Customers with SFP switches keep asking us for copper ports. I want a 1000BASE-T copper SFP module: it goes into an SFP cage and gives one RJ45 port, 1 Gb/s over 100 m of Category 5, swapped while the switch runs. With the cable out, a technician releases it with one finger, no tool, 25 N at most, then draws it out, which takes up to 12.5 N. Plan on 300,000 a year. Target cost is $8 complete, with at most $1.50 for all the mechanical parts.

The cage side is fixed by INF-8074. Opening 14.0 x 8.95 mm; body 13.4 x 8.5, 47.55 from the cage's stop to the rear. The cage locks on a triangular post under the body, 2.65 wide, 2.6 long, 0.65 high, its face 45 from the rear, and kicks the module out with up to 22 N. The card edge is 9.2 x 1.0, 2.25 above the underside and 3.2 inside the rear, with 20 pads at 0.8. Keep the underside open for the last 10.4, 11.9 wide. The cable side is IEC 60603-7. Ports sit at 14.25 pitch. Outside the cage, with any handle shut, we may stand 25 mm forward and 3 mm above or below the body. Keep it under 20 g.

The latch has to hold 90 N, and a plugged cable must stand a 50 N pull. The host gives 3.3 V and can cool 1.5 W, at 0 to 70 °C. We need 1500 V rms between cable and case, and the case grounded to the cage before the card makes contact. We have our own toolroom and test line, plus the usual suppliers: board houses, platers, machinists, moulders, metal injection, extrusion, die casters, presswork, springs and wire.

## Design

**What the cage, the plug and the finger ask**

Four loads size the mechanics:

- 90 N on the latch post, pushing it toward the rear of the module.
- 50 N on the cable, arriving at the plug's clip.
- Up to 22 N of kick-out, which jams the post in its hole just when a finger wants it out.
- 12.5 N on the handle as the module leaves the cage.

Ports at 14.25 mm pitch leave no room for fingers beside the head, so the handle works from the front.

**Where the plug can go**

The plug's clip needs 8.4 mm above the plug's floor, and the contacts' folds take 1.8 mm below it. That makes 10.2 mm, and the body is 8.5 mm high. The jack therefore sits outside the cage, in a head 13.8 mm wide and 13.7 mm high. The release gets the strip under the jack, whose underside lies 1.77 mm above the bottom of the head.

**Getting the post out of its hole**

| Choice | Alternative | Why it loses |
|---|---|---|
| Wire bail, slider and rocker | Pull tab under the jack | The shield's face is 17.2 mm ahead of the stop, so the 25 mm limit leaves a 7.8 mm tab to pinch |
| | Rocker reaching to the bail | Lifting the post 0.8 mm, 11 mm from the pivot, lifts a nose at 32 mm by 2.3 mm. With 0.85 mm of nose and 0.27 mm of shield and play it needs 3.4 mm; there is 1.77, plus 0.8 if I use the whole height allowed |
| Zinc base in a sheet sleeve | Milled aluminium case | Milling time, out of $1.50 for all the mechanics |
| | Zinc base and zinc lid | About 0.6 mm of lid where strip takes 0.2, and separate grounding springs |

The post is cast on a rocker that pivots 11 mm behind the post's face. The bail carries a grip below the plug, and the grip draws a slider forward by a tee. A shoe on the slider runs along a 35° ramp under the rocker's nose. After about 2.4 mm the post lies 0.13 mm inside the underside.

The grip swings on a 13 mm radius, so after about 4 mm it has risen 0.6 mm, past the tee's upright face, and leaves it. The slider stays forward with the post held in, and the bail becomes the handle. Shutting the bail pushes the slider home by two arms, which also carry its detent. One small coil spring pushes the post out, so the latch rests locked.

**Holding 90 N**

The load acts 1.33 mm below the pivot, so it turns the post further out. A bridge cast over the rocker's tail stops this with 90 × 1.325 / 3.3 = 36 N. The two 1.2 mm trunnions share 97 N: 48.5 N × 0.5 mm / 0.17 mm³ = 143 MPa. The bridge, taken as simply supported, sees 36 × 3.4 / 8 / 0.0915 = 167 MPa. Casting zinc yields at about 220 MPa, but loses about a fifth of that at 70 °C, which leaves the bridge almost no margin.

**The cable's pull stays out of the sheet metal**

The clip pulls on two shoulders of the jack: 50 / (2 × 1.12 × 0.82) = 27 MPa. Two lugs at the back of the jack hook into notches in the base's walls and take 25 N each. The shield's folded hooks carry only the handle's pull.

**Eight contacts in a short jack**

Each contact runs forward under the plug, folds back and rises at 30°, so the spring length lies under the plug and not behind it. The fold is 0.76 mm wide, the rising arm 0.5 mm. I aim at 1.2 N on each blade. With the blade at the plug's end stop, the narrow section sees 1.2 × 3.95 / 0.0075 = 632 MPa, and spring-temper phosphor bronze yields at 700.

**Ground, heat and the cable's voltage**

Four fingers of the sleeve are pressed in by about 0.2 mm by the cage. They touch with some 10 mm still to go, well before the card does.

The PHY sits over a 5 mm square silicone pad on a pedestal of the base. At 3 W/m·K and 0.8 mm compressed, even the full 1.5 W costs 1.5 × 0.0008 / (3 × 0.000025) = 16 K across the pad.

The cable's circuit keeps 1.5 mm from the case, or has the jack's nylon or polyester film between: one film on the wall, one under the board.

**Pieces and processes at 300,000 a year**

| Piece | Material | Process, and what it asks |
|---|---|---|
| Base | Zinc, nickel plated | Hot-chamber casting: walls 0.78 to 0.59 mm, draft, M1.6 tapped afterwards |
| Latch rocker | Zinc, nickel plated | Same process; spring pocket cored |
| Sleeve, 0.2 mm; head shield, 0.25 mm | Stainless 304, half hard | Progressive die: one thickness, wide slots, last tabs set on assembly |
| Jack | PA6 V0 | Moulding: plug room cored from the front, catch from the back, slides for lugs |
| Contact (8) | Phosphor bronze, gold on nickel | Progressive die: bends of two thicknesses |
| Bail | Stainless 301 wire, 0.9 mm | CNC bending: one radius |
| Grip | PA6 | Moulded over the bail; pins hold the wire |
| Slider | Acetal | Moulding: arms and neck flex in one piece |
| Rocker spring | Stainless 301 | Coiled |
| Board | FR4, 1.0 mm, six layers | Routed, corners chamfered, hard gold on the card edge |
| Thermal pad; two films; label | Silicone; PET | Die cut |

Cost decides the jack's material. The board is reflowed before it meets the jack, and only the eight feet are soldered afterwards, so ordinary flame-retardant nylon can serve instead of a reflow-grade plastic.

Bought: the M1.6 × 3 screw, PHY, magnetics, controller, regulators, soft-start switch, crystal and passives.

**Putting it together**

1. Reflow the board and stick the film under it. Press the contacts into the jack from the front, push the board into the jack's slots and solder the feet with a hot bar.
2. Slide the shield over the jack, set its tongues and tabs, and curl its knuckles round the bail.
3. Lay film and slider into the base, then the rocker, tail first under the bridge, its spring and the thermal pad.
4. Lower the head and board into the base, fold the shield's hooks and drive the screw.
5. Slide the sleeve on from the rear, press its two tabs into the base and add the label.

**Against the brief**

| Target | Verdict |
|---|---|
| Cage, post and card sizes | Met: 13.4 × 8.5 mm body (8.55 over the label), 47.55 stop to rear, post face at 45, card 9.2 × 1.0, underside open 13.0 wide for the last 10.4. The 20 pads at 0.8 aren't in the model yet; the board's artwork must bring them |
| RJ45 room | Not shown yet: 12.0 × 6.9 mm at the mouth, but draft leaves 11.85 × 6.75 at the end stop, to be compared with the largest plug of IEC 60603-7 |
| 14.25 mm pitch | Met: 13.8 mm over head and bail |
| 25 mm forward | Met: 20.0 mm to the grip |
| 3 mm above and below | Met: 2.5 and 2.7 mm |
| Latch, 90 N | Not shown at 70 °C: 167 MPa in the bridge, which must get wider along the module and be worked out with zinc's hot yield |
| Cable, 50 N | To be tested, at 70 °C too, where nylon softens |
| Release, 25 N | To be tested; estimate 16 N against the full kick-out |
| Drawing out, 12.5 N | To be tested, from the grip down to the shield's hooks |
| Under 20 g | To be weighed; estimate 14 g, which is why zinc is affordable |
| 1.5 W, 0 to 70 °C | To be tested; an estimated 400 mA at most is 1.3 W |
| 1500 V rms; 1 Gb/s over 100 m; swap in a running switch | To be tested |
| Ground before the card | Met: the fingers touch with some 10 mm to go, and the card's narrow end is 6.6 mm long |
| $8, and $1.50 for mechanics | Not costed. Cast, stamped and moulded pieces, the nylon jack and the one-piece slider serve it |

Two trade-offs I accept, and two points that stay open:

- The detent holds an estimated 6 N, but only about 3 N at 70 °C.
- At the plug's upper tolerance I expect 1.4 N on a contact. At the end stop that makes 1.4 × 3.95 / 0.0075 = 737 MPa, past yield, so I must expect a set. Before release the contacts need less rise or a stronger alloy, and whether they still take a set is to be tested.
- With the least bite and friction the grip may leave the tee at about 2.4 mm, when the post has only just gone in. The tee needs a taller upright face, to carry the slider safely onto the level part of the nose.
- The hot bar works close to plain nylon, so its time and temperature need a narrow setting.

design.py (build123d, millimetres) builds the pieces and their assembly, and ends with product, the parts list, where each made piece names the folder of its shop programs. Its other words: bodies: what moves as one, the first standing still; joins: how the copies of a body hold; joints: a tree, each at 0 in the pose drawn; holds_by: the pair that keeps a setting, or hand, or load; flexible: thin and springy; stops: copies that meet at the end of a range; followers: pushed along until they touch; springs: their two ends; order: each copy with the way it comes from, and how far; show: about six seconds of the product at work; stands: false if it is held, hung or bolted down; mounted: what a wall, door or bench holds; set: formed after fitting; pushed: stays until it is moved on; part_of: the larger machine; limbs: a latch, tab or flap that bends as part of its piece; yearly: how many are made in a year; spec: the ratings, loads, sizes and flows of such a product; turn: leaves its place by turning; tools: tool points with their payload.

FILE: design.py
"""1000BASE-T copper SFP module. x runs from the jack to the card edge; x = 0 is the back of the head."""
from math import cos, pi, radians, sin, tan

from build123d import *


# Body, to SFP MSA INF-8074
BODY_W, BODY_H, REAR, UNDER = 13.4, 8.5, 51, 2.7
TOP = UNDER + BODY_H
STOP_X, POST_X, BASE_END = REAR - 47.55, REAR - 45, REAR - 10.4
POST_L, POST_W, POST_H, POST_DRAFT = 2.6, 2.65, 0.65, 3  # latch post
CARD_W, CARD_T, CARD_Z, CARD_END, CARD_BEVEL = 9.2, 1, UNDER + 2.25, REAR - 3.2, 0.3

# Head
HEAD_W, HEAD_H, FACE, BAND_H = 13.8, 13.7, -13.8, 1.5
BEND_R, SLOT, PLAY = 0.25, 0.4, 0.1  # inside bend radius, width of punched slots, running play a side

# Jack, to IEC 60603-7 (RJ45)
JACK_FACE, JACK_BACK, JACK_W, JACK_Z0, JACK_Z1 = -13.5, -4.1, 13.24, 1.77, 13.42
PLUG_W, PLUG_H, PLUG_Z, PLUG_DEPTH = 12, 6.9, 4.2, 8.45
CLIP_W, CLIP_NECK, CLIP_Z, CATCH = 6.3, 4.06, PLUG_Z + 8.4, 2.4
PITCH, GROOVE_W, GROOVE_Z, RIB_X, RIB_H, COMB_Z, NOSE_Z, SHELF_END = 1.02, 0.56, 2.4, -7.2, 0.5, 6.45, 8, -2.7
LUG_X, LUG_Y, LUG_Z = (-1.55, -0.03), (4.2, 5.55, 6.4), (8.7, 10.9)  # hooks that pass a pull on the cable to the base
DRAFT = 0.5

# Contacts: folded back under the plug's floor, wider in the fold, and preloaded on the comb's roof. A plug presses each with 1.2 N, at 580 MPa
CONTACT_T, CONTACT_W, CONTACT_R, FOLD_X, FOLD_W = 0.3, 0.5, 0.6, -11, 0.76
CONTACT_KNEE, CONTACT_TIP, CONTACT_RISE, CONTACT_PRELOAD, CONTACT_NECK = -8.7, -4.75, 30, 2, (-9.4, -9)
BARB_W, BARB_X, TAIL_X, FOOT_END = 0.66, (-5.4, -4.9, -4.5), -3.7, -1.5
CONTACTS = [(n - 3.5) * PITCH for n in range(8)]  # pins 1 to 8

# Bail and grip
WIRE, WIRE_R, BAIL_X, LEG_Y, BAR_Z, KINK = 0.9, 1.4, -15, 6.45, 1.7, 0.8
KINK_Z, STUB_Y, JOG, JOG_Y = (10.3, 7.1, 4), 3.4, -0.4, 2.6  # the jog in the cross bar keys the grip
GRIP_X0, GRIP_X1, GRIP_W, GRIP_H, GRIP_HOLE_Y = -16.5, -13.85, 9.6, 2.55, 3.3

# Head shield
SHIELD_T, CURL_R, KNUCKLE_Y = 0.25, 0.5, (2.55, 5)
BAIL_Z = HEAD_H - SHIELD_T - CURL_R
CLIP_WAY = CLIP_W / 2 + PLAY  # cheeks and the knuckles' undersides leave the plug's nose and clip this way in
NOTCH_X, SILL_Z, SILL_W, BROW_R = -12.1, 3, 12, 0.9
FLAP_X, FLAP_SLANT, FLAP_Z, SEAM = (-10.7, -1.9), 2.3, 10.9, 0.12
NIB_X, NIB_W, NIB_GAP = (-7.7, -4.9), 0.8, 0.02  # two nibs close the seam under the flap for its laser spots
TONGUE_X, TONGUE_Z, TONGUE_W, TONGUE_IN = (-11.1, -8.4, -3.6), 6.5, 2, (0.65, 1)  # tip, crest, root
TONGUE_R, TONGUE_GAP = 1, 0.7
CLINCH_Z, CLINCH_Y = (9.6, 10.7), 5.7
HOOK_X, HOOK_Y = (-12.6, -10.2), (5, 5.9)  # hooks round the base

# Sleeve
SLEEVE_T, SLEEVE_X, RAKE, BACK_W, BACK_Z = 0.2, 0.4, 1.9, 12, 8.5
TOP_FINGER, TOP_FINGER_Y, TOP_FINGER_W = (6.6, 21.5), 2.55, 2.3
SIDE_FINGER, SIDE_FINGER_Z, SIDE_FINGER_W = (6.2, 18.4), 7.3, 2
TOP_ARCH, SIDE_ARCH, ARCH_R = 0.7, 0.5, 4
LOCK_X, LOCK_Z, LOCK_ANGLE = (29, 36.2), (5.2, 6.8), 15
PEEP, PEEP_L, PEEP_H = (42, 6.3), 2.2, 0.9
STOP_Y, STOP_W, STOP_H, TAB_X = 1.3, 1.9, 0.9, STOP_X - 0.15  # the base's lugs meet the cage first
LIP_X, LIP_Y, RELIEF_W, RELIEF_Z = (9.1, 39.4), 5.2, 0.8, 3.5  # lips under the base
LABEL_X, LABEL_L, LABEL_W, LABEL_R, LABEL_T = 36, 21, 9.8, 1, 0.05

# Base
BAND_W, BAND_X, BAND_RAKE, NECK_Z = 13.4, (-14.3, -1), 0.1, 1.9
BASE_W, WALL_IN, WALL_X, FLOOR_Z, BULKHEAD_X = 12.86, 5.65, JACK_BACK + 0.05, 3.55, -1.6
SLEEVE_GAP, LEAD_L, LEAD = 0.06, 1.2, 0.2  # room over the walls and the lips, and the lead-in at the rear end
BAY_Y, CHANNEL_Z, CHINK = 5.4, 0.6, (-10, 1.2, 0.35)
SCREW_X, BOSS_D, PHY_X, KEY_X, KEY_D, LEDGE_L = 37.4, 3.4, 26.5, 22, 1.6, 2.4
LEDGE_X = (KEY_X - LEDGE_L / 2, BASE_END - LEDGE_L)
END_GAP = 0.7  # the end wall stays below the chip parts on the board's underside
PAD, PAD_R, PAD_T, PAD_SQUEEZE = 5, 0.5, 1, 0.2

# Films that keep 1.5 between the cable's circuit and the case, for 1500 V rms: on the wall and under the board
FILM_X, FILM_Z, FILM_L, FILM_H, FILM_T = 12.6, 6.4, 15.6, 4.8, 0.05
UNDERLAY_X, UNDERLAY_Y, UNDERLAY_L, UNDERLAY_W = 9.5, -1.3, 22, 8.4

# Latch: the grip draws the slider out by its tee and pushes it home by its arms; the slider's shoe lifts the rocker's nose.
# The one spring holds the post out, and nothing loads the detent at rest. Release takes 16 N against a 22 N kick-out
STROKE, DWELL, ROCKER_TILT, CAM_ANGLE, NOSE_X, NOSE_T = 4.6, 0.6, 4.2, 35, -1.9, 0.85  # the detent is over before the cam begins
PIVOT, TRUNNION_D, TRUNNION_Y, ROCKER_W = (17, 3.7), 1.2, 2.5, 3.2
BRIDGE_X, BRIDGE_Z = (19.4, 20.7), (4.05, 4.7)  # lies over the rocker's tail and keeps the trunnions in their seats
SLIDER_Z, SLIDER_T, SLIDER_W, ROOT_X, ROOT_W = 0.7, 0.7, 5.5, (-4.5, -3), 6.6
PULL_X, LASH, TEE_W, TEE_T, TEE_NOSE, TEE_RAMP, NECK_W, NECK_RISE = -14.8, 0.25, 5, 0.7, 0.25, 0.55, 2.4, (-13, -7.8)
SHOE_X, SHOE_D, YOKE_X, SKID_X, SKID_Y, SKID_T = 2.9, 1, (2.15, 3.4), 6, 3.55, 1
ARM_W, BARB, BARB_ANGLE, DETENT_X = (1.6, 0.9), 0.55, 50, -12.3  # the detent holds 6 N, and 3 N at 70 C
PRESS_D, PRESS_WIRE, PRESS_FREE, PRESS_X, PRESS_Z = 1.8, 0.15, 3, 10.5, 3.25  # the spring that holds the rocker down
PRESS_L = CARD_Z - FILM_T - PRESS_Z

# Board
BOARD_W, BOARD_X, CARD_ROOT, SCREW_HOLE = 11, -2.9, 41.2, 1.8

# Middle lines of the bent strips
SY, S0, S1 = (HEAD_W - SHIELD_T) / 2, BAND_H + SHIELD_T / 2, HEAD_H - SHIELD_T / 2
CORNER = BEND_R + SHIELD_T
SHIELD_X, SHIELD_FLAT = FACE + CORNER, HEAD_W / 2 - CORNER  # where the flat faces end
WRAP = [(-SY, HEAD_H - PLAY), (-SY, S0), (SY, S0), (SY, S1), (-SY, S1), (-SY, FLAP_Z)]
SILL = [(SHIELD_X + SLOT, S0), (FACE + SHIELD_T / 2, S0), (FACE + SHIELD_T / 2, SILL_Z)]
BROW = [(-BROW_R - 2 * SHIELD_T, S1), (-SHIELD_T / 2, S1), (-SHIELD_T / 2, TOP)]
CHEEK = [(SHIELD_X + SLOT, SY), (FACE + SHIELD_T / 2, SY), (FACE + SHIELD_T / 2, CLIP_NECK / 2 + 0.2)]
CHEEK_Z = (PLUG_Z + PLUG_H, HEAD_H - CORNER - 0.1)
CURL = CURL_R + SHIELD_T / 2
KNUCKLE = [(SHIELD_X + SLOT, S1), (BAIL_X - CURL, S1), (BAIL_X - CURL, BAIL_Z - pi * CURL)]  # still open
CLINCH = [(-1, SY), (SHIELD_T / 2, SY), (SHIELD_T / 2, CLINCH_Y)]
HOOK = [(HOOK_Y[1], S0), (HOOK_Y[0] - SHIELD_T / 2, S0), (HOOK_Y[0] - SHIELD_T / 2, 0.175), (HOOK_Y[1], 0.175)]
OPEN_HOOK = [*HOOK[:2], (HOOK[1][0], -0.7)]
HOOK_WINDOW = (HOOK_X[0] - SLOT, HOOK_X[1] + SLOT, 2.4, HOOK_Y[0] + 2 * BEND_R)
TONGUE = [(TONGUE_X[2] + 1, SY), (TONGUE_X[2] - SLOT, SY), (TONGUE_X[1], SY - TONGUE_IN[1]), (TONGUE_X[0], SY - TONGUE_IN[0])]
FLAT_TONGUE = [TONGUE[0], (TONGUE_X[0] - 0.13, SY)]  # until it has passed the jack's front
NIBS = [(x - NIB_W / 2, x + NIB_W / 2, FLAP_Z - 2 * SEAM, FLAP_Z - NIB_GAP) for x in NIB_X]
TONGUE_WINDOW = (TONGUE_X[0] - TONGUE_GAP, TONGUE_X[2], TONGUE_Z - TONGUE_W / 2 - SLOT, TONGUE_Z + TONGUE_W / 2 + SLOT)
FLAP = [(FLAP_X[0], HEAD_H), (FLAP_X[0], HEAD_H - CORNER), (FLAP_X[0] + FLAP_SLANT, FLAP_Z),
        (FLAP_X[1] - FLAP_SLANT, FLAP_Z), (FLAP_X[1], HEAD_H - CORNER), (FLAP_X[1], HEAD_H)]
HEEL = [(JACK_BACK, 0), (JACK_BACK, BAND_H + CORNER), (-0.9, BAND_H + CORNER), (0, UNDER), (0, 0)]

VY, V0, V1 = (BODY_W - SLEEVE_T) / 2, UNDER + SLEEVE_T / 2, TOP - SLEEVE_T / 2
SLEEVE_END = REAR - BEND_R - SLEEVE_T
CHANNEL = [(0, V1), (VY, V1), (VY, UNDER)]
LIP = [(VY, RELIEF_Z + SLOT), (VY, V0), (LIP_Y, V0)]
BACK = [(SLEEVE_END - 1, V1), (REAR - SLEEVE_T / 2, V1), (REAR - SLEEVE_T / 2, BACK_Z)]
STOP = [(TAB_X + 1, V1), (TAB_X - SLEEVE_T / 2, V1), (TAB_X - SLEEVE_T / 2, TOP + STOP_H)]
STOP_WINDOW = (TAB_X - STOP_H - 2 * SLOT, TAB_X + 2 * BEND_R, -STOP_Y - STOP_W / 2 - SLOT, STOP_Y + STOP_W / 2 + SLOT)
RAKE_CUT = [(REAR - RAKE, UNDER), (REAR, UNDER), (SLEEVE_END, TOP - 1)]


def arch(tip, root, rise, level):
    """The middle line of a grounding finger, from its root."""
    return [(root + 1, level), (root - SLOT, level), ((tip + root) / 2, level + rise), (tip, level)]


def contact_line():
    """The middle line of a contact, from the end of its foot on the board."""
    foot, low, front = CARD_Z + CARD_T + CONTACT_T / 2, GROOVE_Z + CONTACT_T / 2, FOLD_X + CONTACT_T / 2
    high = low + 2 * CONTACT_R + CONTACT_T
    rise = (CONTACT_TIP - CONTACT_KNEE) * tan(radians(CONTACT_RISE))
    return [(FOOT_END, foot), (TAIL_X, foot), (TAIL_X, low), (front, low), (front, high), (CONTACT_KNEE, high), (CONTACT_TIP, high + rise)]


def bail_line():
    leg = [(BAIL_X, STUB_Y, BAIL_Z), (BAIL_X, LEG_Y, BAIL_Z), (BAIL_X, LEG_Y, KINK_Z[0]), (BAIL_X + KINK, LEG_Y, KINK_Z[1]),
           (BAIL_X, LEG_Y, KINK_Z[2]), (BAIL_X, LEG_Y, BAR_Z), (BAIL_X, JOG_Y, BAR_Z)]
    return leg + [(BAIL_X + JOG, 0, BAR_Z)] + [(x, -y, z) for x, y, z in reversed(leg)]


def strip(line, t, r=BEND_R):
    """The section of a strip t thick, bent to the inside radius r."""
    with BuildSketch() as section:
        with BuildLine():
            FilletPolyline(*line, radius=r + t / 2) if len(line) > 2 else Line(*line)
        trace(line_width=t)
    return section.sketch


def rect(u0, u1, v0, v1, mode=Mode.ADD):
    """A rectangle by its edges, in the sketch at hand."""
    with Locations(((u0 + u1) / 2, (v0 + v1) / 2)):
        Rectangle(abs(u1 - u0), abs(v1 - v0), mode=mode)


def block(x0, x1, y0, y1, z0, z1, mode=Mode.ADD):
    """A box by its faces, in the part at hand."""
    with Locations(((x0 + x1) / 2, (y0 + y1) / 2, (z0 + z1) / 2)):
        Box(abs(x1 - x0), abs(y1 - y0), abs(z1 - z0), mode=mode)


def window(tip, root, middle, width):
    """The edges of the opening that a finger lies in."""
    return tip - SLOT, root, middle - width / 2 - SLOT, middle + width / 2 + SLOT


def side(y):
    """The x-z plane at y; it extrudes toward -y."""
    return Plane.XZ.offset(-y)


def make_base(drilled=True):
    half, wall_top, lip_top = BASE_W / 2, TOP - SLEEVE_T - SLEEVE_GAP, UNDER + SLEEVE_T + SLEEVE_GAP
    rise, slot_y, yoke_y = wall_top - FLOOR_Z, ROCKER_W / 2 + PLAY, SLIDER_W / 2 + PLAY
    channel, relief, catch = ROOT_W / 2 + PLAY, ROOT_W / 2 + BARB + PLAY, 1 / tan(radians(BARB_ANGLE))
    hook_x = (HOOK_X[0] - PLAY, HOOK_X[1] + SLOT)
    with BuildPart() as base:
        # Band under the head; the grip lies in a bay of its front, and the shield's hooks pass the bail's pull to its slots
        with BuildSketch() as plan:
            rect(BAND_X[0], 0, 0, BAND_W / 2)
            fillet(plan.vertices().group_by(Axis.X)[0].sort_by(Axis.Y)[-1], 1)
            rect(BAND_X[0], GRIP_X1 + 0.05, 0, BAY_Y, Mode.SUBTRACT)
            rect(BAND_X[0], ROOT_X[0] - 2.5, 0, NECK_W / 2 + 2 * PLAY, Mode.SUBTRACT)  # the slider's neck bends down into it
            rect(*hook_x, HOOK_Y[0] - SHIELD_T - 0.15, HOOK_Y[0] + BEND_R, Mode.SUBTRACT)
        extrude(amount=BAND_H)
        chamfer(base.edges().group_by(Axis.Z)[0].filter_by(lambda e: e.center().Y > BAND_W / 2 - 0.5), 0.25)
        # Tray, and the neck that joins it to the band
        with BuildSketch(Plane.YZ.offset(WALL_X)) as tray:
            Polygon((0, BAND_H), (half, BAND_H), (half, FLOOR_Z), (half - rise * tan(radians(DRAFT)), wall_top),
                    (WALL_IN + rise * tan(radians(2 * DRAFT)), wall_top), (WALL_IN, FLOOR_Z), (0, FLOOR_Z), align=None)
            fillet(tray.vertices().sort_by_distance((WALL_IN, FLOOR_Z))[0], 0.4)
        extrude(amount=BASE_END - WALL_X)
        with BuildSketch(side(BAND_W)):
            Polygon((BAND_X[1], 0), (BASE_END, 0), (BASE_END, UNDER), (0, UNDER), (BAND_X[1] + BAND_RAKE, NECK_Z), align=None)
        extrude(amount=BAND_W, mode=Mode.SUBTRACT)
        with BuildSketch(side(WALL_IN)):  # room for the back of the jack
            Polygon((WALL_X, BAND_H), (BULKHEAD_X - 0.5, BAND_H), (BULKHEAD_X, BAND_H + 0.8), (BULKHEAD_X, CARD_Z), (WALL_X, CARD_Z), align=None)
        extrude(amount=WALL_IN, mode=Mode.SUBTRACT)
        # Stop lug against the cage, and the cheek that seats the rocker's trunnion
        block(YOKE_X[0], STOP_X, yoke_y, 4.2, UNDER - 0.7, UNDER)
        with BuildSketch(side(TRUNNION_Y + PLAY)):
            rect(PIVOT[0] - 1.5, PIVOT[0], FLOOR_Z, PIVOT[1] + 0.3)
            rect(PIVOT[0], BRIDGE_X[1], FLOOR_Z, BRIDGE_Z[1])
        extrude(amount=TRUNNION_Y + PLAY - slot_y)
        with BuildSketch(side(TRUNNION_Y + PLAY)), Locations((PIVOT[0] + 0.02, PIVOT[1] + 1.03)):
            SlotCenterToCenter(2, TRUNNION_D + PLAY, rotation=90)
        extrude(amount=TRUNNION_Y + PLAY, mode=Mode.SUBTRACT)
        # Board ledges, screw boss, end wall, heat pedestal and board key
        with BuildSketch(Plane.XY.offset(FLOOR_Z)):
            for x in LEDGE_X:
                rect(x, x + LEDGE_L, WALL_IN - 0.45, half - 0.3)
            with Locations((SCREW_X, 0)):
                Circle(BOSS_D / 2)
        extrude(amount=CARD_Z - FLOOR_Z)
        block(BASE_END - 0.8, BASE_END, 0, half - 0.3, FLOOR_Z, CARD_Z - END_GAP)
        block(PHY_X - PAD / 2, PHY_X + PAD / 2, 0, PAD / 2, FLOOR_Z, CARD_Z - PAD_T + PAD_SQUEEZE)
        with Locations((KEY_X, BOARD_W / 2, FLOOR_Z)):
            Cylinder(KEY_D / 2, CARD_Z + CARD_T - FLOOR_Z, align=(Align.CENTER, Align.CENTER, Align.MIN))
        # Channel of the slider with the detent's pawl, slot and bridge of the rocker, and the peg that ends the stroke both ways
        with BuildSketch(Plane.XY.offset(CHANNEL_Z)):
            rect(BAND_X[0], ROOT_X[1] + 2 * PLAY, 0, channel)
            rect(ROOT_X[1], SKID_X + PLAY, 0, yoke_y)
            rect(SKID_X, BRIDGE_X[1] + 2 * PLAY, 0, slot_y)
            pawl = DETENT_X - 0.03 + PLAY * catch
            Polygon((pawl, channel), (pawl + 2, channel), (pawl + 1.1, relief), (pawl + BARB * catch, relief), align=None)
            Polygon((BAND_X[0], channel), (pawl - 0.35, channel), (pawl - 1.3, relief), (BAND_X[0], relief), align=None)
        extrude(amount=CARD_Z, mode=Mode.SUBTRACT)
        block(*BRIDGE_X, 0, slot_y, *BRIDGE_Z)
        block(ROOT_X[1] + PLAY, SHOE_X - SHOE_D / 2 - STROKE, 0, ROCKER_W / 2, CHANNEL_Z, SLIDER_Z + SLIDER_T)
        # Rebates for the shield's hook and the sleeve's lip; notches for the jack's lug and the sleeve's tab
        block(*hook_x, HOOK_Y[0], HOOK_Y[1] + PLAY, 0, 0.33, Mode.SUBTRACT)
        with BuildSketch(Plane.YZ.offset(LIP_X[0] - 0.05)):
            Polygon((LIP_Y - 0.2, UNDER), (half, UNDER), (half, lip_top + 0.2), (half - 0.2, lip_top), (LIP_Y - 0.2, lip_top), align=None)
        extrude(amount=BASE_END, mode=Mode.SUBTRACT)
        with BuildSketch(side(BAND_W / 2)):
            rect(LUG_X[0] - PLAY / 2, 1.5, LUG_Z[0] - PLAY, TOP)
            rect(LOCK_X[0] - 0.05, LOCK_X[1] + 0.05, LOCK_Z[0] - PLAY, TOP)
        extrude(amount=BAND_W / 2 - WALL_IN, mode=Mode.SUBTRACT)
        block(CHINK[0] - CHINK[1] / 2, CHINK[0] + CHINK[1] / 2, HOOK_Y[1] + PLAY, BAND_W / 2, BAND_H - CHINK[2], BAND_H, Mode.SUBTRACT)
        # Lead-in for the sleeve: over the wall, over the lip and along the side
        with BuildSketch(side(half)):
            Polygon((BASE_END - LEAD_L, wall_top), (BASE_END, wall_top - 2 * LEAD), (BASE_END, wall_top), align=None)
            Polygon((BASE_END - LEAD_L, lip_top), (BASE_END, lip_top), (BASE_END, lip_top + LEAD), align=None)
        extrude(amount=half - LIP_Y + 0.2, mode=Mode.SUBTRACT)
        with BuildSketch():
            Polygon((BASE_END - LEAD_L, half), (BASE_END, half - LEAD), (BASE_END, half), align=None)
        extrude(amount=TOP, mode=Mode.SUBTRACT)
        split(bisect_by=Plane.XZ, keep=Keep.BOTTOM)
        mirror(about=Plane.XZ)
        if drilled:
            with Locations((SCREW_X, 0, CARD_Z)):
                Hole(0.8)  # M1.6
    return base.part

def make_sleeve(locked=True):
    top_window = window(*TOP_FINGER, TOP_FINGER_Y, TOP_FINGER_W)
    side_window = window(*SIDE_FINGER, SIDE_FINGER_Z, SIDE_FINGER_W)
    lock, angle = LOCK_Z[1] - SLOT - LOCK_Z[0], radians(LOCK_ANGLE)
    with BuildPart() as sleeve:
        with BuildSketch(Plane.YZ.offset(SLEEVE_X)):
            add(strip(CHANNEL, SLEEVE_T))
        extrude(amount=SLEEVE_END - SLEEVE_X)
        # Openings of the side and of the top
        with BuildSketch(side(BODY_W / 2)):
            rect(*side_window)
            rect(LOCK_X[0] - SLOT, LOCK_X[1] + SLOT, LOCK_Z[0] - SLOT, LOCK_Z[1])
            rect(LIP_X[0] - RELIEF_W, LIP_X[1] + SLOT, UNDER, RELIEF_Z)
            Polygon(*RAKE_CUT, align=None)
            with Locations(PEEP):
                SlotOverall(PEEP_L, PEEP_H)
        extrude(amount=SLEEVE_T, mode=Mode.SUBTRACT)
        with BuildSketch(Plane.XY.offset(TOP)):
            rect(*top_window)
            rect(*STOP_WINDOW)
        extrude(amount=-SLEEVE_T, mode=Mode.SUBTRACT)
        # Grounding fingers
        with BuildSketch(side(TOP_FINGER_Y)):
            add(strip(arch(*TOP_FINGER, TOP_ARCH, V1), SLEEVE_T, ARCH_R))
        extrude(amount=TOP_FINGER_W / 2, both=True)
        with BuildSketch(Plane.XY.offset(SIDE_FINGER_Z)):
            add(strip(arch(*SIDE_FINGER, SIDE_ARCH, VY), SLEEVE_T, ARCH_R))
        extrude(amount=SIDE_FINGER_W / 2, both=True)
        # Stop tab, back wall, lip, and the tab that is pressed into the base's notch
        with BuildSketch(side(STOP_Y)):
            add(strip(STOP, SLEEVE_T))
        extrude(amount=STOP_W / 2, both=True)
        with BuildSketch(side(BACK_W / 2)):
            add(strip(BACK, SLEEVE_T))
        extrude(amount=BACK_W / 2)
        with BuildSketch(Plane.YZ.offset(LIP_X[0])):
            add(strip(LIP, SLEEVE_T))
        extrude(amount=LIP_X[1] - LIP_X[0])
        with BuildSketch(Plane.YZ.offset(LOCK_X[0])):
            pressed = [(VY, LOCK_Z[1] - SLOT), (VY - lock * sin(angle), LOCK_Z[1] - SLOT - lock * cos(angle))]
            add(strip([(VY, LOCK_Z[1] + SLOT), *(pressed if locked else [(VY, LOCK_Z[0])])], SLEEVE_T))
        extrude(amount=LOCK_X[1] - LOCK_X[0])
        split(bisect_by=Plane.XZ, keep=Keep.BOTTOM)
        mirror(about=Plane.XZ)
    return sleeve.part


def straight(line, r=BEND_R):
    """A shield tab of one square bend, before it is folded."""
    (u0, v0), (u1, _), (_, v2) = line
    return [(u0, v0), (u1 + abs(v2 - v0) - 0.43 * (r + SHIELD_T / 2), v0)]


def make_shield(locked=True):
    with BuildPart() as fittings:  # the same on both sides
        with BuildSketch(Plane.XY.offset(TONGUE_Z)):
            add(strip(TONGUE if locked else FLAT_TONGUE, SHIELD_T, TONGUE_R))
        extrude(amount=TONGUE_W / 2, both=True)
        with BuildSketch(Plane.XY.offset(CHEEK_Z[0])):
            add(strip(CHEEK, SHIELD_T))
        extrude(amount=CHEEK_Z[1] - CHEEK_Z[0])
        block(FACE, JACK_FACE, 0, CLIP_WAY, CHEEK_Z[0], CLIP_Z, Mode.SUBTRACT)
        with BuildSketch(Plane.XY.offset(CLINCH_Z[0])):
            add(strip(CLINCH if locked else straight(CLINCH), SHIELD_T))
        extrude(amount=CLINCH_Z[1] - CLINCH_Z[0])
        with BuildSketch(Plane.YZ.offset(HOOK_X[0])):
            add(strip(HOOK if locked else OPEN_HOOK, SHIELD_T))
        extrude(amount=HOOK_X[1] - HOOK_X[0])
        with BuildSketch(side(KNUCKLE_Y[1])):
            if locked:  # curled round the bail's end
                with BuildLine():
                    Line(KNUCKLE[0], (BAIL_X, S1))
                    CenterArc((BAIL_X, BAIL_Z), CURL, 90, 270)
                trace(line_width=SHIELD_T)
            else:
                add(strip(KNUCKLE, SHIELD_T, CURL_R))
        extrude(amount=KNUCKLE_Y[1] - KNUCKLE_Y[0])
        block(BAIL_X - 1, BAIL_X + 1, 0, CLIP_WAY, PLUG_Z, BAIL_Z, Mode.SUBTRACT)
        mirror(about=Plane.XZ)
    with BuildPart() as shield:
        # One wrap round the jack; it closes with a flap in a notch of the near side
        with BuildSketch(Plane.YZ.offset(SHIELD_X)):
            add(strip(WRAP[:4] + [(-SHIELD_FLAT, S1)], SHIELD_T))
        extrude(amount=-SHIELD_X)
        with BuildSketch(side(-SY)):
            Polygon(*FLAP, align=None)
            offset(amount=SEAM, kind=Kind.INTERSECTION)
            for nib in NIBS:
                rect(*nib, Mode.SUBTRACT)
        extrude(amount=SHIELD_T / 2, both=True, mode=Mode.SUBTRACT)
        with BuildSketch(Plane.YZ.offset(FLAP_X[0])):
            add(strip([(0, S1), *WRAP[4:]], SHIELD_T))
        flap = extrude(amount=FLAP_X[1] - FLAP_X[0], mode=Mode.PRIVATE)
        with BuildSketch(side(0)):
            Polygon(*FLAP, align=None)
        add(flap & extrude(amount=HEAD_W, mode=Mode.PRIVATE))
        # Openings
        with BuildSketch(Plane.XZ):
            Polygon(*HEEL, align=None)
            rect(*TONGUE_WINDOW)
            rect(-CORNER, 0, CLINCH_Z[0] - SLOT, CLINCH_Z[1] + SLOT)
        extrude(amount=HEAD_W, both=True, mode=Mode.SUBTRACT)
        block(FACE, NOTCH_X, -KNUCKLE_Y[0], KNUCKLE_Y[0], JACK_Z1, HEAD_H, Mode.SUBTRACT)
        block(-BROW_R - SHIELD_T, 0, -SHIELD_FLAT, HEAD_W, HEAD_H - CORNER, HEAD_H, Mode.SUBTRACT)
        for way in (1, -1):
            block(*HOOK_WINDOW[:2], way * HOOK_WINDOW[2], way * HOOK_WINDOW[3], 0, UNDER, Mode.SUBTRACT)
        # Sill before the jack, brow folded down behind it
        with BuildSketch(Plane.XZ):
            add(strip(SILL, SHIELD_T))
            add(strip(BROW if locked else straight(BROW, BROW_R), SHIELD_T, BROW_R))
        extrude(amount=SILL_W / 2, both=True)
        add(fittings.part)
    return shield.part


def plug_room():
    """What the front core of the jack's mould leaves free."""
    with BuildPart() as room:
        with BuildSketch(Plane.YZ.offset(JACK_FACE)):
            rect(-PLUG_W / 2, PLUG_W / 2, PLUG_Z, PLUG_Z + PLUG_H)
            rect(-CLIP_W / 2 - 0.05, CLIP_W / 2 + 0.05, PLUG_Z, CLIP_Z)
        extrude(amount=PLUG_DEPTH, taper=DRAFT)
        with BuildSketch(Plane.YZ.offset(JACK_FACE)):  # trough of the contacts; their shoulders stop on the ribs at its end
            rect(-LUG_Y[0], LUG_Y[0], GROOVE_Z + RIB_H, PLUG_Z + 1)
        extrude(amount=PLUG_DEPTH, taper=DRAFT)
        with BuildSketch(Plane.YZ.offset(JACK_FACE)):
            rect(-LUG_Y[0], LUG_Y[0], GROOVE_Z - (JACK_BACK - JACK_FACE) * tan(radians(DRAFT)), PLUG_Z + 1)
        extrude(amount=RIB_X - JACK_FACE, taper=DRAFT)
        block(JACK_FACE, JACK_FACE + CATCH, -CLIP_NECK / 2, CLIP_NECK / 2, PLUG_Z + 1, HEAD_H)
        with BuildSketch(Plane.YZ.offset(JACK_BACK)):
            for y in CONTACTS:
                rect(y - GROOVE_W / 2, y + GROOVE_W / 2, GROOVE_Z, COMB_Z)
        extrude(amount=JACK_FACE - JACK_BACK, taper=-DRAFT)
    return room.part


def make_jack():
    half = JACK_W / 2
    with BuildPart() as jack:
        with BuildSketch(Plane.YZ.offset(JACK_FACE)) as outline:
            rect(-half, half, JACK_Z0, JACK_Z1)
            chamfer(outline.vertices(), 0.25)
        extrude(amount=SHELF_END - JACK_FACE, taper=DRAFT)
        # Behind the comb only a shelf runs on, under the tails of the contacts
        with BuildSketch(Plane.YZ.offset(JACK_BACK)):
            rect(-half, half, 0, HEAD_H)
            rect(-LUG_Y[1], LUG_Y[1], 0, GROOVE_Z, Mode.SUBTRACT)
        extrude(amount=-JACK_BACK, mode=Mode.SUBTRACT)
        add(plug_room(), mode=Mode.SUBTRACT)
        # From the back: room for the plug's clip and nose, cored corners, slots for the shield's tongues
        with BuildSketch(Plane.YZ.offset(JACK_FACE + CATCH)):
            rect(-CLIP_W / 2, CLIP_W / 2, CLIP_Z - 0.2, HEAD_H)
        extrude(amount=PLUG_DEPTH, taper=-DRAFT, mode=Mode.SUBTRACT)
        block(JACK_FACE + PLUG_DEPTH, JACK_BACK, -CLIP_W / 2, CLIP_W / 2, NOSE_Z, HEAD_H, Mode.SUBTRACT)
        with BuildSketch(Plane.YZ.offset(JACK_FACE + 1.5)):
            for way in (1, -1):
                rect(way * (CLIP_W / 2 + 1), way * (half - 1), PLUG_Z + PLUG_H + 1, HEAD_H)
                rect(way * (PLUG_W / 2 - 0.15), way * HEAD_W / 2, TONGUE_Z - TONGUE_W / 2 - 0.3, TONGUE_Z + TONGUE_W / 2 + 0.3)
        extrude(amount=PLUG_DEPTH, taper=-DRAFT, mode=Mode.SUBTRACT)
        # Two cheeks hold the board's front corners in their slots, and hook into the base's walls with their lugs
        for way in (1, -1):
            with BuildSketch(side(way * (LUG_Y[0] + LUG_Y[1]) / 2)):
                rect(JACK_BACK, SHELF_END, GROOVE_Z, CARD_Z)
                rect(JACK_BACK, LUG_X[0], CARD_Z - 0.9, CARD_Z)
                rect(JACK_BACK, LUG_X[1], CARD_Z, LUG_Z[1])
                rect(BOARD_X, LUG_X[1], CARD_Z, CARD_Z + CARD_T + PLAY, Mode.SUBTRACT)
            extrude(amount=(LUG_Y[1] - LUG_Y[0]) / 2, both=True)
            block(*LUG_X, way * LUG_Y[1], way * LUG_Y[2], *LUG_Z)
    return jack.part


def contact_edges():
    """A contact's edge from above: the lower leg has a shoulder and barbs that bite in the comb, the upper narrows to enter the plug's slot."""
    narrow, wide, barb = CONTACT_W / 2, FOLD_W / 2, BARB_W / 2
    return ([(RIB_X, wide), (RIB_X, narrow), (BARB_X[0], narrow), (BARB_X[0], barb), (BARB_X[1], barb), (BARB_X[2], narrow)],
            [(CONTACT_NECK[0], wide), (CONTACT_NECK[1], narrow)])


def make_contact():
    with BuildPart() as contact:
        with BuildSketch(Plane.XZ):
            add(strip(contact_line(), CONTACT_T, CONTACT_R))
        extrude(amount=FOLD_W / 2, both=True)
        for edge, reach in zip(contact_edges(), (-HEAD_H, HEAD_H)):
            with BuildSketch(Plane.XY.offset(GROOVE_Z + CONTACT_T + CONTACT_R)):
                Polygon(*edge, (0, CONTACT_W / 2), (0, FOLD_W / 2), align=None)
                mirror(about=Plane.XZ)
            extrude(amount=reach, dir=(0, 0, 1), mode=Mode.SUBTRACT)
    return contact.part


def make_bail():
    with BuildPart() as bail:
        with BuildLine() as path:
            FilletPolyline(*bail_line(), radius=WIRE_R)
        with BuildSketch(side(STUB_Y)), Locations((BAIL_X, BAIL_Z)):
            Circle(WIRE / 2)
        sweep(path=path.line)
    return bail.part


def make_grip():
    y, roof = GRIP_W / 2, TEE_T + PLAY
    with BuildPart() as grip:
        block(GRIP_X0, GRIP_X1, -y, y, 0, GRIP_H)
        fillet(grip.edges().filter_by(Axis.Y), 0.2)
        # Recess for the slider's tee and neck; the ramp behind it rides over a tee that has been pushed home
        with BuildSketch(Plane.XZ):
            rect(GRIP_X0, PULL_X, 0, roof)
            Polygon((GRIP_X1 - TEE_RAMP, 0), (GRIP_X1, 0), (GRIP_X1, TEE_RAMP), align=None)
        extrude(amount=TEE_W / 2 + LASH, both=True, mode=Mode.SUBTRACT)
        block(PULL_X, GRIP_X1, -NECK_W / 2 - LASH, NECK_W / 2 + LASH, 0, roof, Mode.SUBTRACT)
        with Locations((BAIL_X, GRIP_HOLE_Y, GRIP_H), (BAIL_X, -GRIP_HOLE_Y, GRIP_H)):
            Hole(0.5, GRIP_H - BAR_Z - 0.3)  # left by the pins that hold the wire in the mould
        add(make_bail(), mode=Mode.SUBTRACT)
    return grip.part


def make_slider():
    top, gap, edge, tip, brow = SLIDER_Z + SLIDER_T, ROCKER_W / 2 + 0.15, ROOT_W / 2, GRIP_X1 + PLAY, GRIP_X0 + TEE_RAMP
    crest, skid = DETENT_X + BARB / tan(radians(BARB_ANGLE)), (FLOOR_Z + 0.03, FLOOR_Z + SKID_T)
    with BuildPart() as slider:
        # Root, the detent arm on whose tip the grip pushes, and the fork round peg and rocker
        with BuildSketch(Plane.XY.offset(SLIDER_Z)):
            rect(*ROOT_X, 0, edge)
            Polygon((tip, edge - ARM_W[1]), (ROOT_X[0], edge - ARM_W[0]), (ROOT_X[0], edge), (crest + 1.1, edge), (crest + 0.15, edge + BARB),
                    (crest, edge + BARB), (DETENT_X, edge), (tip, edge), align=None)
            rect(ROOT_X[1], YOKE_X[1], gap, SLIDER_W / 2)
        extrude(amount=SLIDER_T)
        # The neck dips under the grip, so that a pull draws the tee up into its recess; the grip rises off the tee once the post is in
        with BuildSketch(side(TEE_W / 2)) as tee:
            Polygon((GRIP_X0, 0), (PULL_X - LASH, 0), (PULL_X - LASH, TEE_T), (brow, TEE_T), (GRIP_X0, TEE_NOSE), align=None)
            chamfer(tee.vertices().sort_by_distance((PULL_X, TEE_T))[0], 0.2)
        extrude(amount=TEE_W / 2)
        with BuildSketch(side(NECK_W / 2)):
            Polygon((brow, 0), (NECK_RISE[0], 0), (NECK_RISE[1], SLIDER_Z), (ROOT_X[0], SLIDER_Z), (ROOT_X[0], top),
                    (NECK_RISE[1], top), (NECK_RISE[0], TEE_T), (brow, TEE_T), align=None)
        extrude(amount=NECK_W / 2)
        # Yoke: the shoe stands between two cheeks, whose skids ride on the base's floor
        with BuildSketch(side(SLIDER_W / 2)):
            Polygon((YOKE_X[0], top), (YOKE_X[1], top), (YOKE_X[1], UNDER), (SKID_X, skid[0]), (SKID_X, skid[1]), (YOKE_X[0], skid[1]), align=None)
        extrude(amount=SLIDER_W / 2 - gap)
        block(YOKE_X[0], SKID_X, gap, SKID_Y, *skid)
        with BuildSketch(side(gap)):
            rect(SHOE_X - SHOE_D / 2, SHOE_X + SHOE_D / 2, SLIDER_Z, UNDER - SHOE_D / 2)
            with Locations((SHOE_X, UNDER - SHOE_D / 2)):
                Circle(SHOE_D / 2)
        extrude(amount=gap)
        mirror(about=Plane.XZ)
    return slider.part


def rocker_lines():
    """The rocker's underside and its back, from nose to tail. With the rocker lifted, the nose's dwell and the back lie level."""
    (x, _), tilt, slope = PIVOT, tan(radians(ROCKER_TILT)), tan(radians(CAM_ANGLE))
    knee, roof, tail, tail_top = SHOE_X - DWELL, BRIDGE_Z[1], BRIDGE_X[1] - 0.4, BRIDGE_Z[0] - 0.05
    foot = knee - (x - knee) * tilt / (slope - tilt)
    under = [(NOSE_X, UNDER - (x - NOSE_X) * tilt), (foot, UNDER - (x - foot) * tilt), (knee, UNDER), (x, UNDER), (tail, UNDER + 0.3)]
    back = [(NOSE_X, under[0][1] + NOSE_T), (foot - 0.3, under[1][1] + NOSE_T), (knee - 0.5, roof - (x - knee + 0.5) * tilt),
            (x, roof), (x + 1.5, tail_top), (tail, tail_top)]
    return under, back


def make_rocker():
    end, (under, back) = POST_X + POST_L, rocker_lines()
    with BuildPart() as rocker:
        with BuildSketch(Plane.XZ):
            Polygon(*under, *reversed(back), align=None)
        extrude(amount=ROCKER_W / 2, both=True)
        with BuildSketch(Plane.XZ), Locations(PIVOT):
            Circle(TRUNNION_D / 2)
        extrude(amount=TRUNNION_Y, both=True)
        with Locations((PRESS_X, 0, CARD_Z)):
            Hole(PRESS_D / 2 + PLAY, CARD_Z - PRESS_Z)
        # Triangular post; its ramp rides over the cage's tongue
        with BuildSketch(Plane.XY.offset(UNDER)):
            Polygon((POST_X, -POST_W / 2), (end, -0.2), (end, 0.2), (POST_X, POST_W / 2), align=None)
        extrude(amount=-POST_H)
        with BuildSketch(Plane.XZ):
            Polygon((POST_X + 0.4, UNDER - POST_H), (end, UNDER - POST_H), (end, UNDER), align=None)
            Polygon((POST_X, UNDER), (POST_X, UNDER - POST_H), (POST_X + POST_H * tan(radians(POST_DRAFT)), UNDER - POST_H), align=None)
        extrude(amount=POST_W, both=True, mode=Mode.SUBTRACT)
    return rocker.part


def make_spring(outer, wire, length):
    with BuildPart() as spring:
        with BuildSketch():
            Circle(outer / 2)
            Circle(outer / 2 - wire, mode=Mode.SUBTRACT)
        extrude(amount=length)
    return spring.part


def board_outline():
    with BuildSketch() as outline:
        rect(BOARD_X, CARD_ROOT, -BOARD_W / 2, BOARD_W / 2)
        rect(CARD_ROOT, CARD_END, -CARD_W / 2, CARD_W / 2)
        fillet(outline.vertices().filter_by(lambda v: v.X < CARD_ROOT + 1 and abs(v.Y) < BOARD_W / 2 - 0.1), 0.5)
        chamfer(outline.vertices().group_by(Axis.X)[-1], CARD_BEVEL)
        with Locations((KEY_X, BOARD_W / 2), (KEY_X, -BOARD_W / 2)):
            Circle(KEY_D / 2 + PLAY, mode=Mode.SUBTRACT)
    return outline.sketch


def make_board():
    with BuildPart() as board:
        extrude(board_outline(), amount=CARD_T)
        with Locations((SCREW_X, 0)):
            Hole(SCREW_HOLE / 2)
    return board.part


def make_sheet(length, width, corner, t):
    """Thermal pad, insulators and label."""
    with BuildPart() as sheet:
        with BuildSketch():
            RectangleRounded(length, width, corner)
        extrude(amount=t)
    return sheet.part


def make_screw():
    with BuildPart() as screw:  # ISO 7045 M1.6 x 3
        Cylinder(1.6, 1.3, align=(Align.CENTER, Align.CENTER, Align.MIN))
        fillet(screw.edges().sort_by(Axis.Z)[-1], 0.7)
        Cylinder(0.8, 3, align=(Align.CENTER, Align.CENTER, Align.MAX))
        with BuildSketch(Plane.XY.offset(1.3)):
            Rectangle(1.6, 0.4)
            Rectangle(0.4, 1.6)
        extrude(amount=-0.8, mode=Mode.SUBTRACT)
    return screw.part

if __name__ == "__main__":
    contact = make_contact()
    film_y = -WALL_IN - (FILM_Z - FLOOR_Z) * tan(radians(2 * DRAFT))
    assembly = Compound(children=[
        Location() * make_base(),  # Base-1
        Location() * make_sleeve(),  # Sleeve-1
        Location() * make_shield(),  # Head shield-1
        Location() * make_jack(),  # Jack-1
        *[Location((0, y, 0)) * contact for y in CONTACTS],  # Contact
        Location() * make_bail(),  # Bail-1
        Location() * make_grip(),  # Grip-1
        Location() * make_slider(),  # Slider-1
        Location() * make_rocker(),  # Latch rocker-1
        Location((PRESS_X, 0, PRESS_Z)) * make_spring(PRESS_D, PRESS_WIRE, PRESS_L),  # Rocker spring-1
        Location((0, 0, CARD_Z)) * make_board(),  # Board-1
        Location((SCREW_X, 0, CARD_Z + CARD_T)) * make_screw(),  # Board screw-1
        Location((PHY_X, 0, CARD_Z - PAD_T)) * make_sheet(PAD, PAD, PAD_R, PAD_T),  # Thermal pad-1
        Location((FILM_X, film_y, FILM_Z), (2 * DRAFT - 90, 0, 0)) * make_sheet(FILM_L, FILM_H, PAD_R, FILM_T),  # Insulator-1
        Location((UNDERLAY_X, UNDERLAY_Y, CARD_Z - FILM_T)) * make_sheet(UNDERLAY_L, UNDERLAY_W, PAD_R, FILM_T),  # Board insulator-1
        Location((LABEL_X, 0, TOP)) * make_sheet(LABEL_L, LABEL_W, LABEL_R, LABEL_T),  # Label-1
    ])

contacts = [f"Contact-{n}" for n in range(1, 9)]
BAIL_OPEN = 235
product = {
    "name": "1000BASE-T copper SFP module",
    "yearly": 300000,
    "part_of": "network switch",
    "stands": False, "mounted": ["Sleeve-1"],  # the host's cage holds it
    "pieces": {
        "Base": {"folder": "base", "material": "zinc", "finish": "nickel",
                 "threads": [{"male": False, "d": 1.6, "pitch": 0.35, "from": [SCREW_X, 0, CARD_Z], "to": [SCREW_X, 0, UNDER]}]},
        # Both are half-hard strip, and their fingers and tongues are springs that cage and plug press
        "Sleeve": {"folder": "sleeve", "material": "stainless steel 304", "finish": "stainless steel", "set": True},
        "Head shield": {"folder": "shield", "material": "stainless steel 304", "finish": "stainless steel", "set": True},
        "Jack": {"folder": "jack", "material": "PA6 V0", "finish": "black plastic"},
        # C5210 in spring temper, which yields at 700 MPa, with gold only where the plug wipes
        "Contact": {"folder": "contact", "material": "phosphor bronze", "finish": "gold", "flexible": True},
        "Bail": {"folder": "bail", "material": "stainless spring steel 301", "finish": "stainless steel"},
        "Grip": {"folder": "grip", "material": "PA6", "finish": "white plastic"},
        "Slider": {"folder": "slider", "material": "acetal (POM)", "finish": "white plastic"},
        "Latch rocker": {"folder": "rocker", "material": "zinc", "finish": "nickel"},
        "Rocker spring": {"folder": "rocker_spring", "material": "stainless spring steel 301", "finish": "stainless steel"},
        "Board": {"folder": "board", "material": "FR4", "finish": "green plastic"},
        "Board screw": {"bought": "ISO7045 M1.6x3"},
        "Thermal pad": {"folder": "pad", "material": "silicone", "finish": "grey rubber"},  # ceramic-filled, tacky gap pad
        "Insulator": {"folder": "insulator", "material": "PET", "finish": "clear"},
        "Board insulator": {"folder": "board_insulator", "material": "PET", "finish": "clear"},
        "Label": {"folder": "label", "material": "PET", "finish": "white plastic"},
    },
    "bodies": {"module": ["Base-1"], "bail": ["Bail-1", "Grip-1"], "slider": ["Slider-1"], "rocker": ["Latch rocker-1"]},
    # The shield's hooks and tabs are folded round base and jack, and carry no pull on the cable: the jack's lugs do
    "joins": [["Grip-1", "Bail-1", "overmould"], ["Sleeve-1", "Base-1", "stake"], ["Head shield-1", "Base-1", "stake"],
              ["Head shield-1", "Jack-1", "stake"], *[[c, "Jack-1", "press"] for c in contacts],
              ["Label-1", "Sleeve-1", "glue"], ["Insulator-1", "Base-1", "glue"], ["Thermal pad-1", "Base-1", "glue"],
              ["Board insulator-1", "Board-1", "glue"], *[[c, "Board-1", "solder"] for c in contacts]],
    "joints": [
        {"name": "bail", "type": "hinge", "on": "module", "moves": "bail", "at": [BAIL_X, 0, BAIL_Z], "axis": [0, 1, 0],
         "range": [0, BAIL_OPEN], "holds_by": ["Grip-1", "Slider-1"]},
        {"name": "slider", "type": "slide", "on": "module", "moves": "slider", "at": [ROOT_X[0], 0, 1], "axis": [-1, 0, 0], "range": [0, STROKE],
         "holds_by": ["Slider-1", "Base-1"]},
        {"name": "latch", "type": "hinge", "on": "module", "moves": "rocker", "at": [PIVOT[0], 0, PIVOT[1]], "axis": [0, 1, 0],
         "range": [0, ROCKER_TILT]},
    ],
    "limbs": [*[{"name": name, "of": "Slider-1", "box": [[GRIP_X1, min(way * 1.5, way * 4.5), 0], [ROOT_X[0], max(way * 1.5, way * 4.5), BAND_H]],
                 "at": [ROOT_X[0], way * (ROOT_W - ARM_W[0]) / 2, 1], "axis": [0, 0, way], "range": [0, 4]}
                for name, way in (("far snap", 1), ("near snap", -1))],
              {"name": "neck", "of": "Slider-1", "box": [[GRIP_X0 - 1, -TEE_W / 2 - PLAY, -1], [ROOT_X[0], TEE_W / 2 + PLAY, BAND_H]],
               "at": [ROOT_X[0], 0, 1], "axis": [0, -1, 0], "range": [0, 4]}],  # ducks under the closing grip
    "followers": [{"joint": "slider", "between": ["Slider-1", "Grip-1"], "pushed": True},
                  {"joint": "slider", "between": ["far snap", "Grip-1"], "pushed": True},
                  {"joint": "slider", "between": ["neck", "Grip-1"], "pushed": True},
                  {"joint": "latch", "between": ["Latch rocker-1", "Slider-1"], "toward": -1},
                  *[{"joint": name, "between": [name, "Base-1"], "toward": -1} for name in ("far snap", "near snap")]],
    "stops": [{"joint": "bail", "at": 0, "between": ["Grip-1", "Base-1"]},
              {"joint": "bail", "at": BAIL_OPEN, "between": ["Bail-1", "Head shield-1"]},
              {"joint": "slider", "at": STROKE, "between": ["Slider-1", "Base-1"]}],
    "springs": [{"copy": "Rocker spring-1", "from": ["rocker", [PRESS_X, 0, PRESS_Z]], "to": ["module", [PRESS_X, 0, PRESS_Z + PRESS_L]]}],
    "order": [
        {"group": "handle", "steps": [{"put": ["Bail-1"]}, {"put": ["Grip-1"], "from": [0, 0, -1], "travel": 5}]},  # moulded on
        {"group": "card", "steps": [{"put": ["Board-1"]}, {"put": ["Board insulator-1"], "from": [0, 0, -1], "travel": 5}]},
        {"group": "head", "steps": [{"put": ["Jack-1"]}, *[{"put": [c], "from": [-1, 0, 0], "travel": 14} for c in contacts],  # stitched in from the reel
                                    {"put": ["@card"], "from": [1, 0, 0], "travel": 8},  # a hot bar solders all eight feet from above
                                    {"put": ["Head shield-1"], "from": [-1, 0, 0], "travel": 18},
                                    {"put": ["@handle"], "path": [[0, 0, -2.5], [-10, 0, 0]]}]},
        {"put": ["Base-1"]},
        {"put": ["Insulator-1"], "path": [[0, 1, 0], [0, 0, 8]]},
        {"put": ["Slider-1"], "from": [0, 0, 1], "travel": 12},
        {"put": ["Latch rocker-1"], "turn": {"at": [BRIDGE_X[0], 0, BRIDGE_Z[0]], "axis": [0, 1, 0], "angle": 22},
         "path": [[-2, 0, 0.8], [0, 0, 10]]},  # tail first, under the bridge
        {"put": ["Rocker spring-1", "Thermal pad-1"], "from": [0, 0, 1], "travel": 10},
        {"put": ["@head"], "from": [0, 0, 1], "travel": 12},  # the shield's hooks are folded after this
        {"put": ["Board screw-1"], "from": [0, 0, 1], "travel": 10},
        {"put": ["Sleeve-1"], "from": [1, 0, 0], "travel": 50},
        {"put": ["Label-1"], "from": [0, 0, 1], "travel": 5},
    ],
    "show": [{"move": {"bail": 20}, "seconds": 1.2}, {"move": {"bail": 115}, "seconds": 1.5}, {"move": {"bail": 90}, "seconds": 0.6},
             {"move": {"bail": 20}, "seconds": 1.5}, {"move": {"bail": 0}, "seconds": 1.2}],
    "spec": {"volts": 3.3, "watts": 1, "celsius": [0, 70],
             "mates": [["Sleeve-1", "SFP module"], ["Jack-1", "RJ45 jack"]],
             "swap": {"pull": [-1, 0, 0], "grip": "Grip-1", "release": "bail", "tools": False},
             "loads": [{"on": "Latch rocker-1", "newtons": 90, "way": [1, 0, 0], "at": [POST_X, 0, UNDER - POST_H / 2]},
                       {"on": "Grip-1", "newtons": 12.5, "way": [-1, 0, 0], "at": [BAIL_X, 0, BAR_Z]},
                       {"on": "Jack-1", "newtons": 50, "way": [-1, 0, 0], "at": [JACK_FACE + CATCH, CLIP_NECK / 2 + 0.5, CLIP_Z]}],
             "work": [{"drive": "bail", "by": "finger", "out": "latch", "travel": 4}]},
}
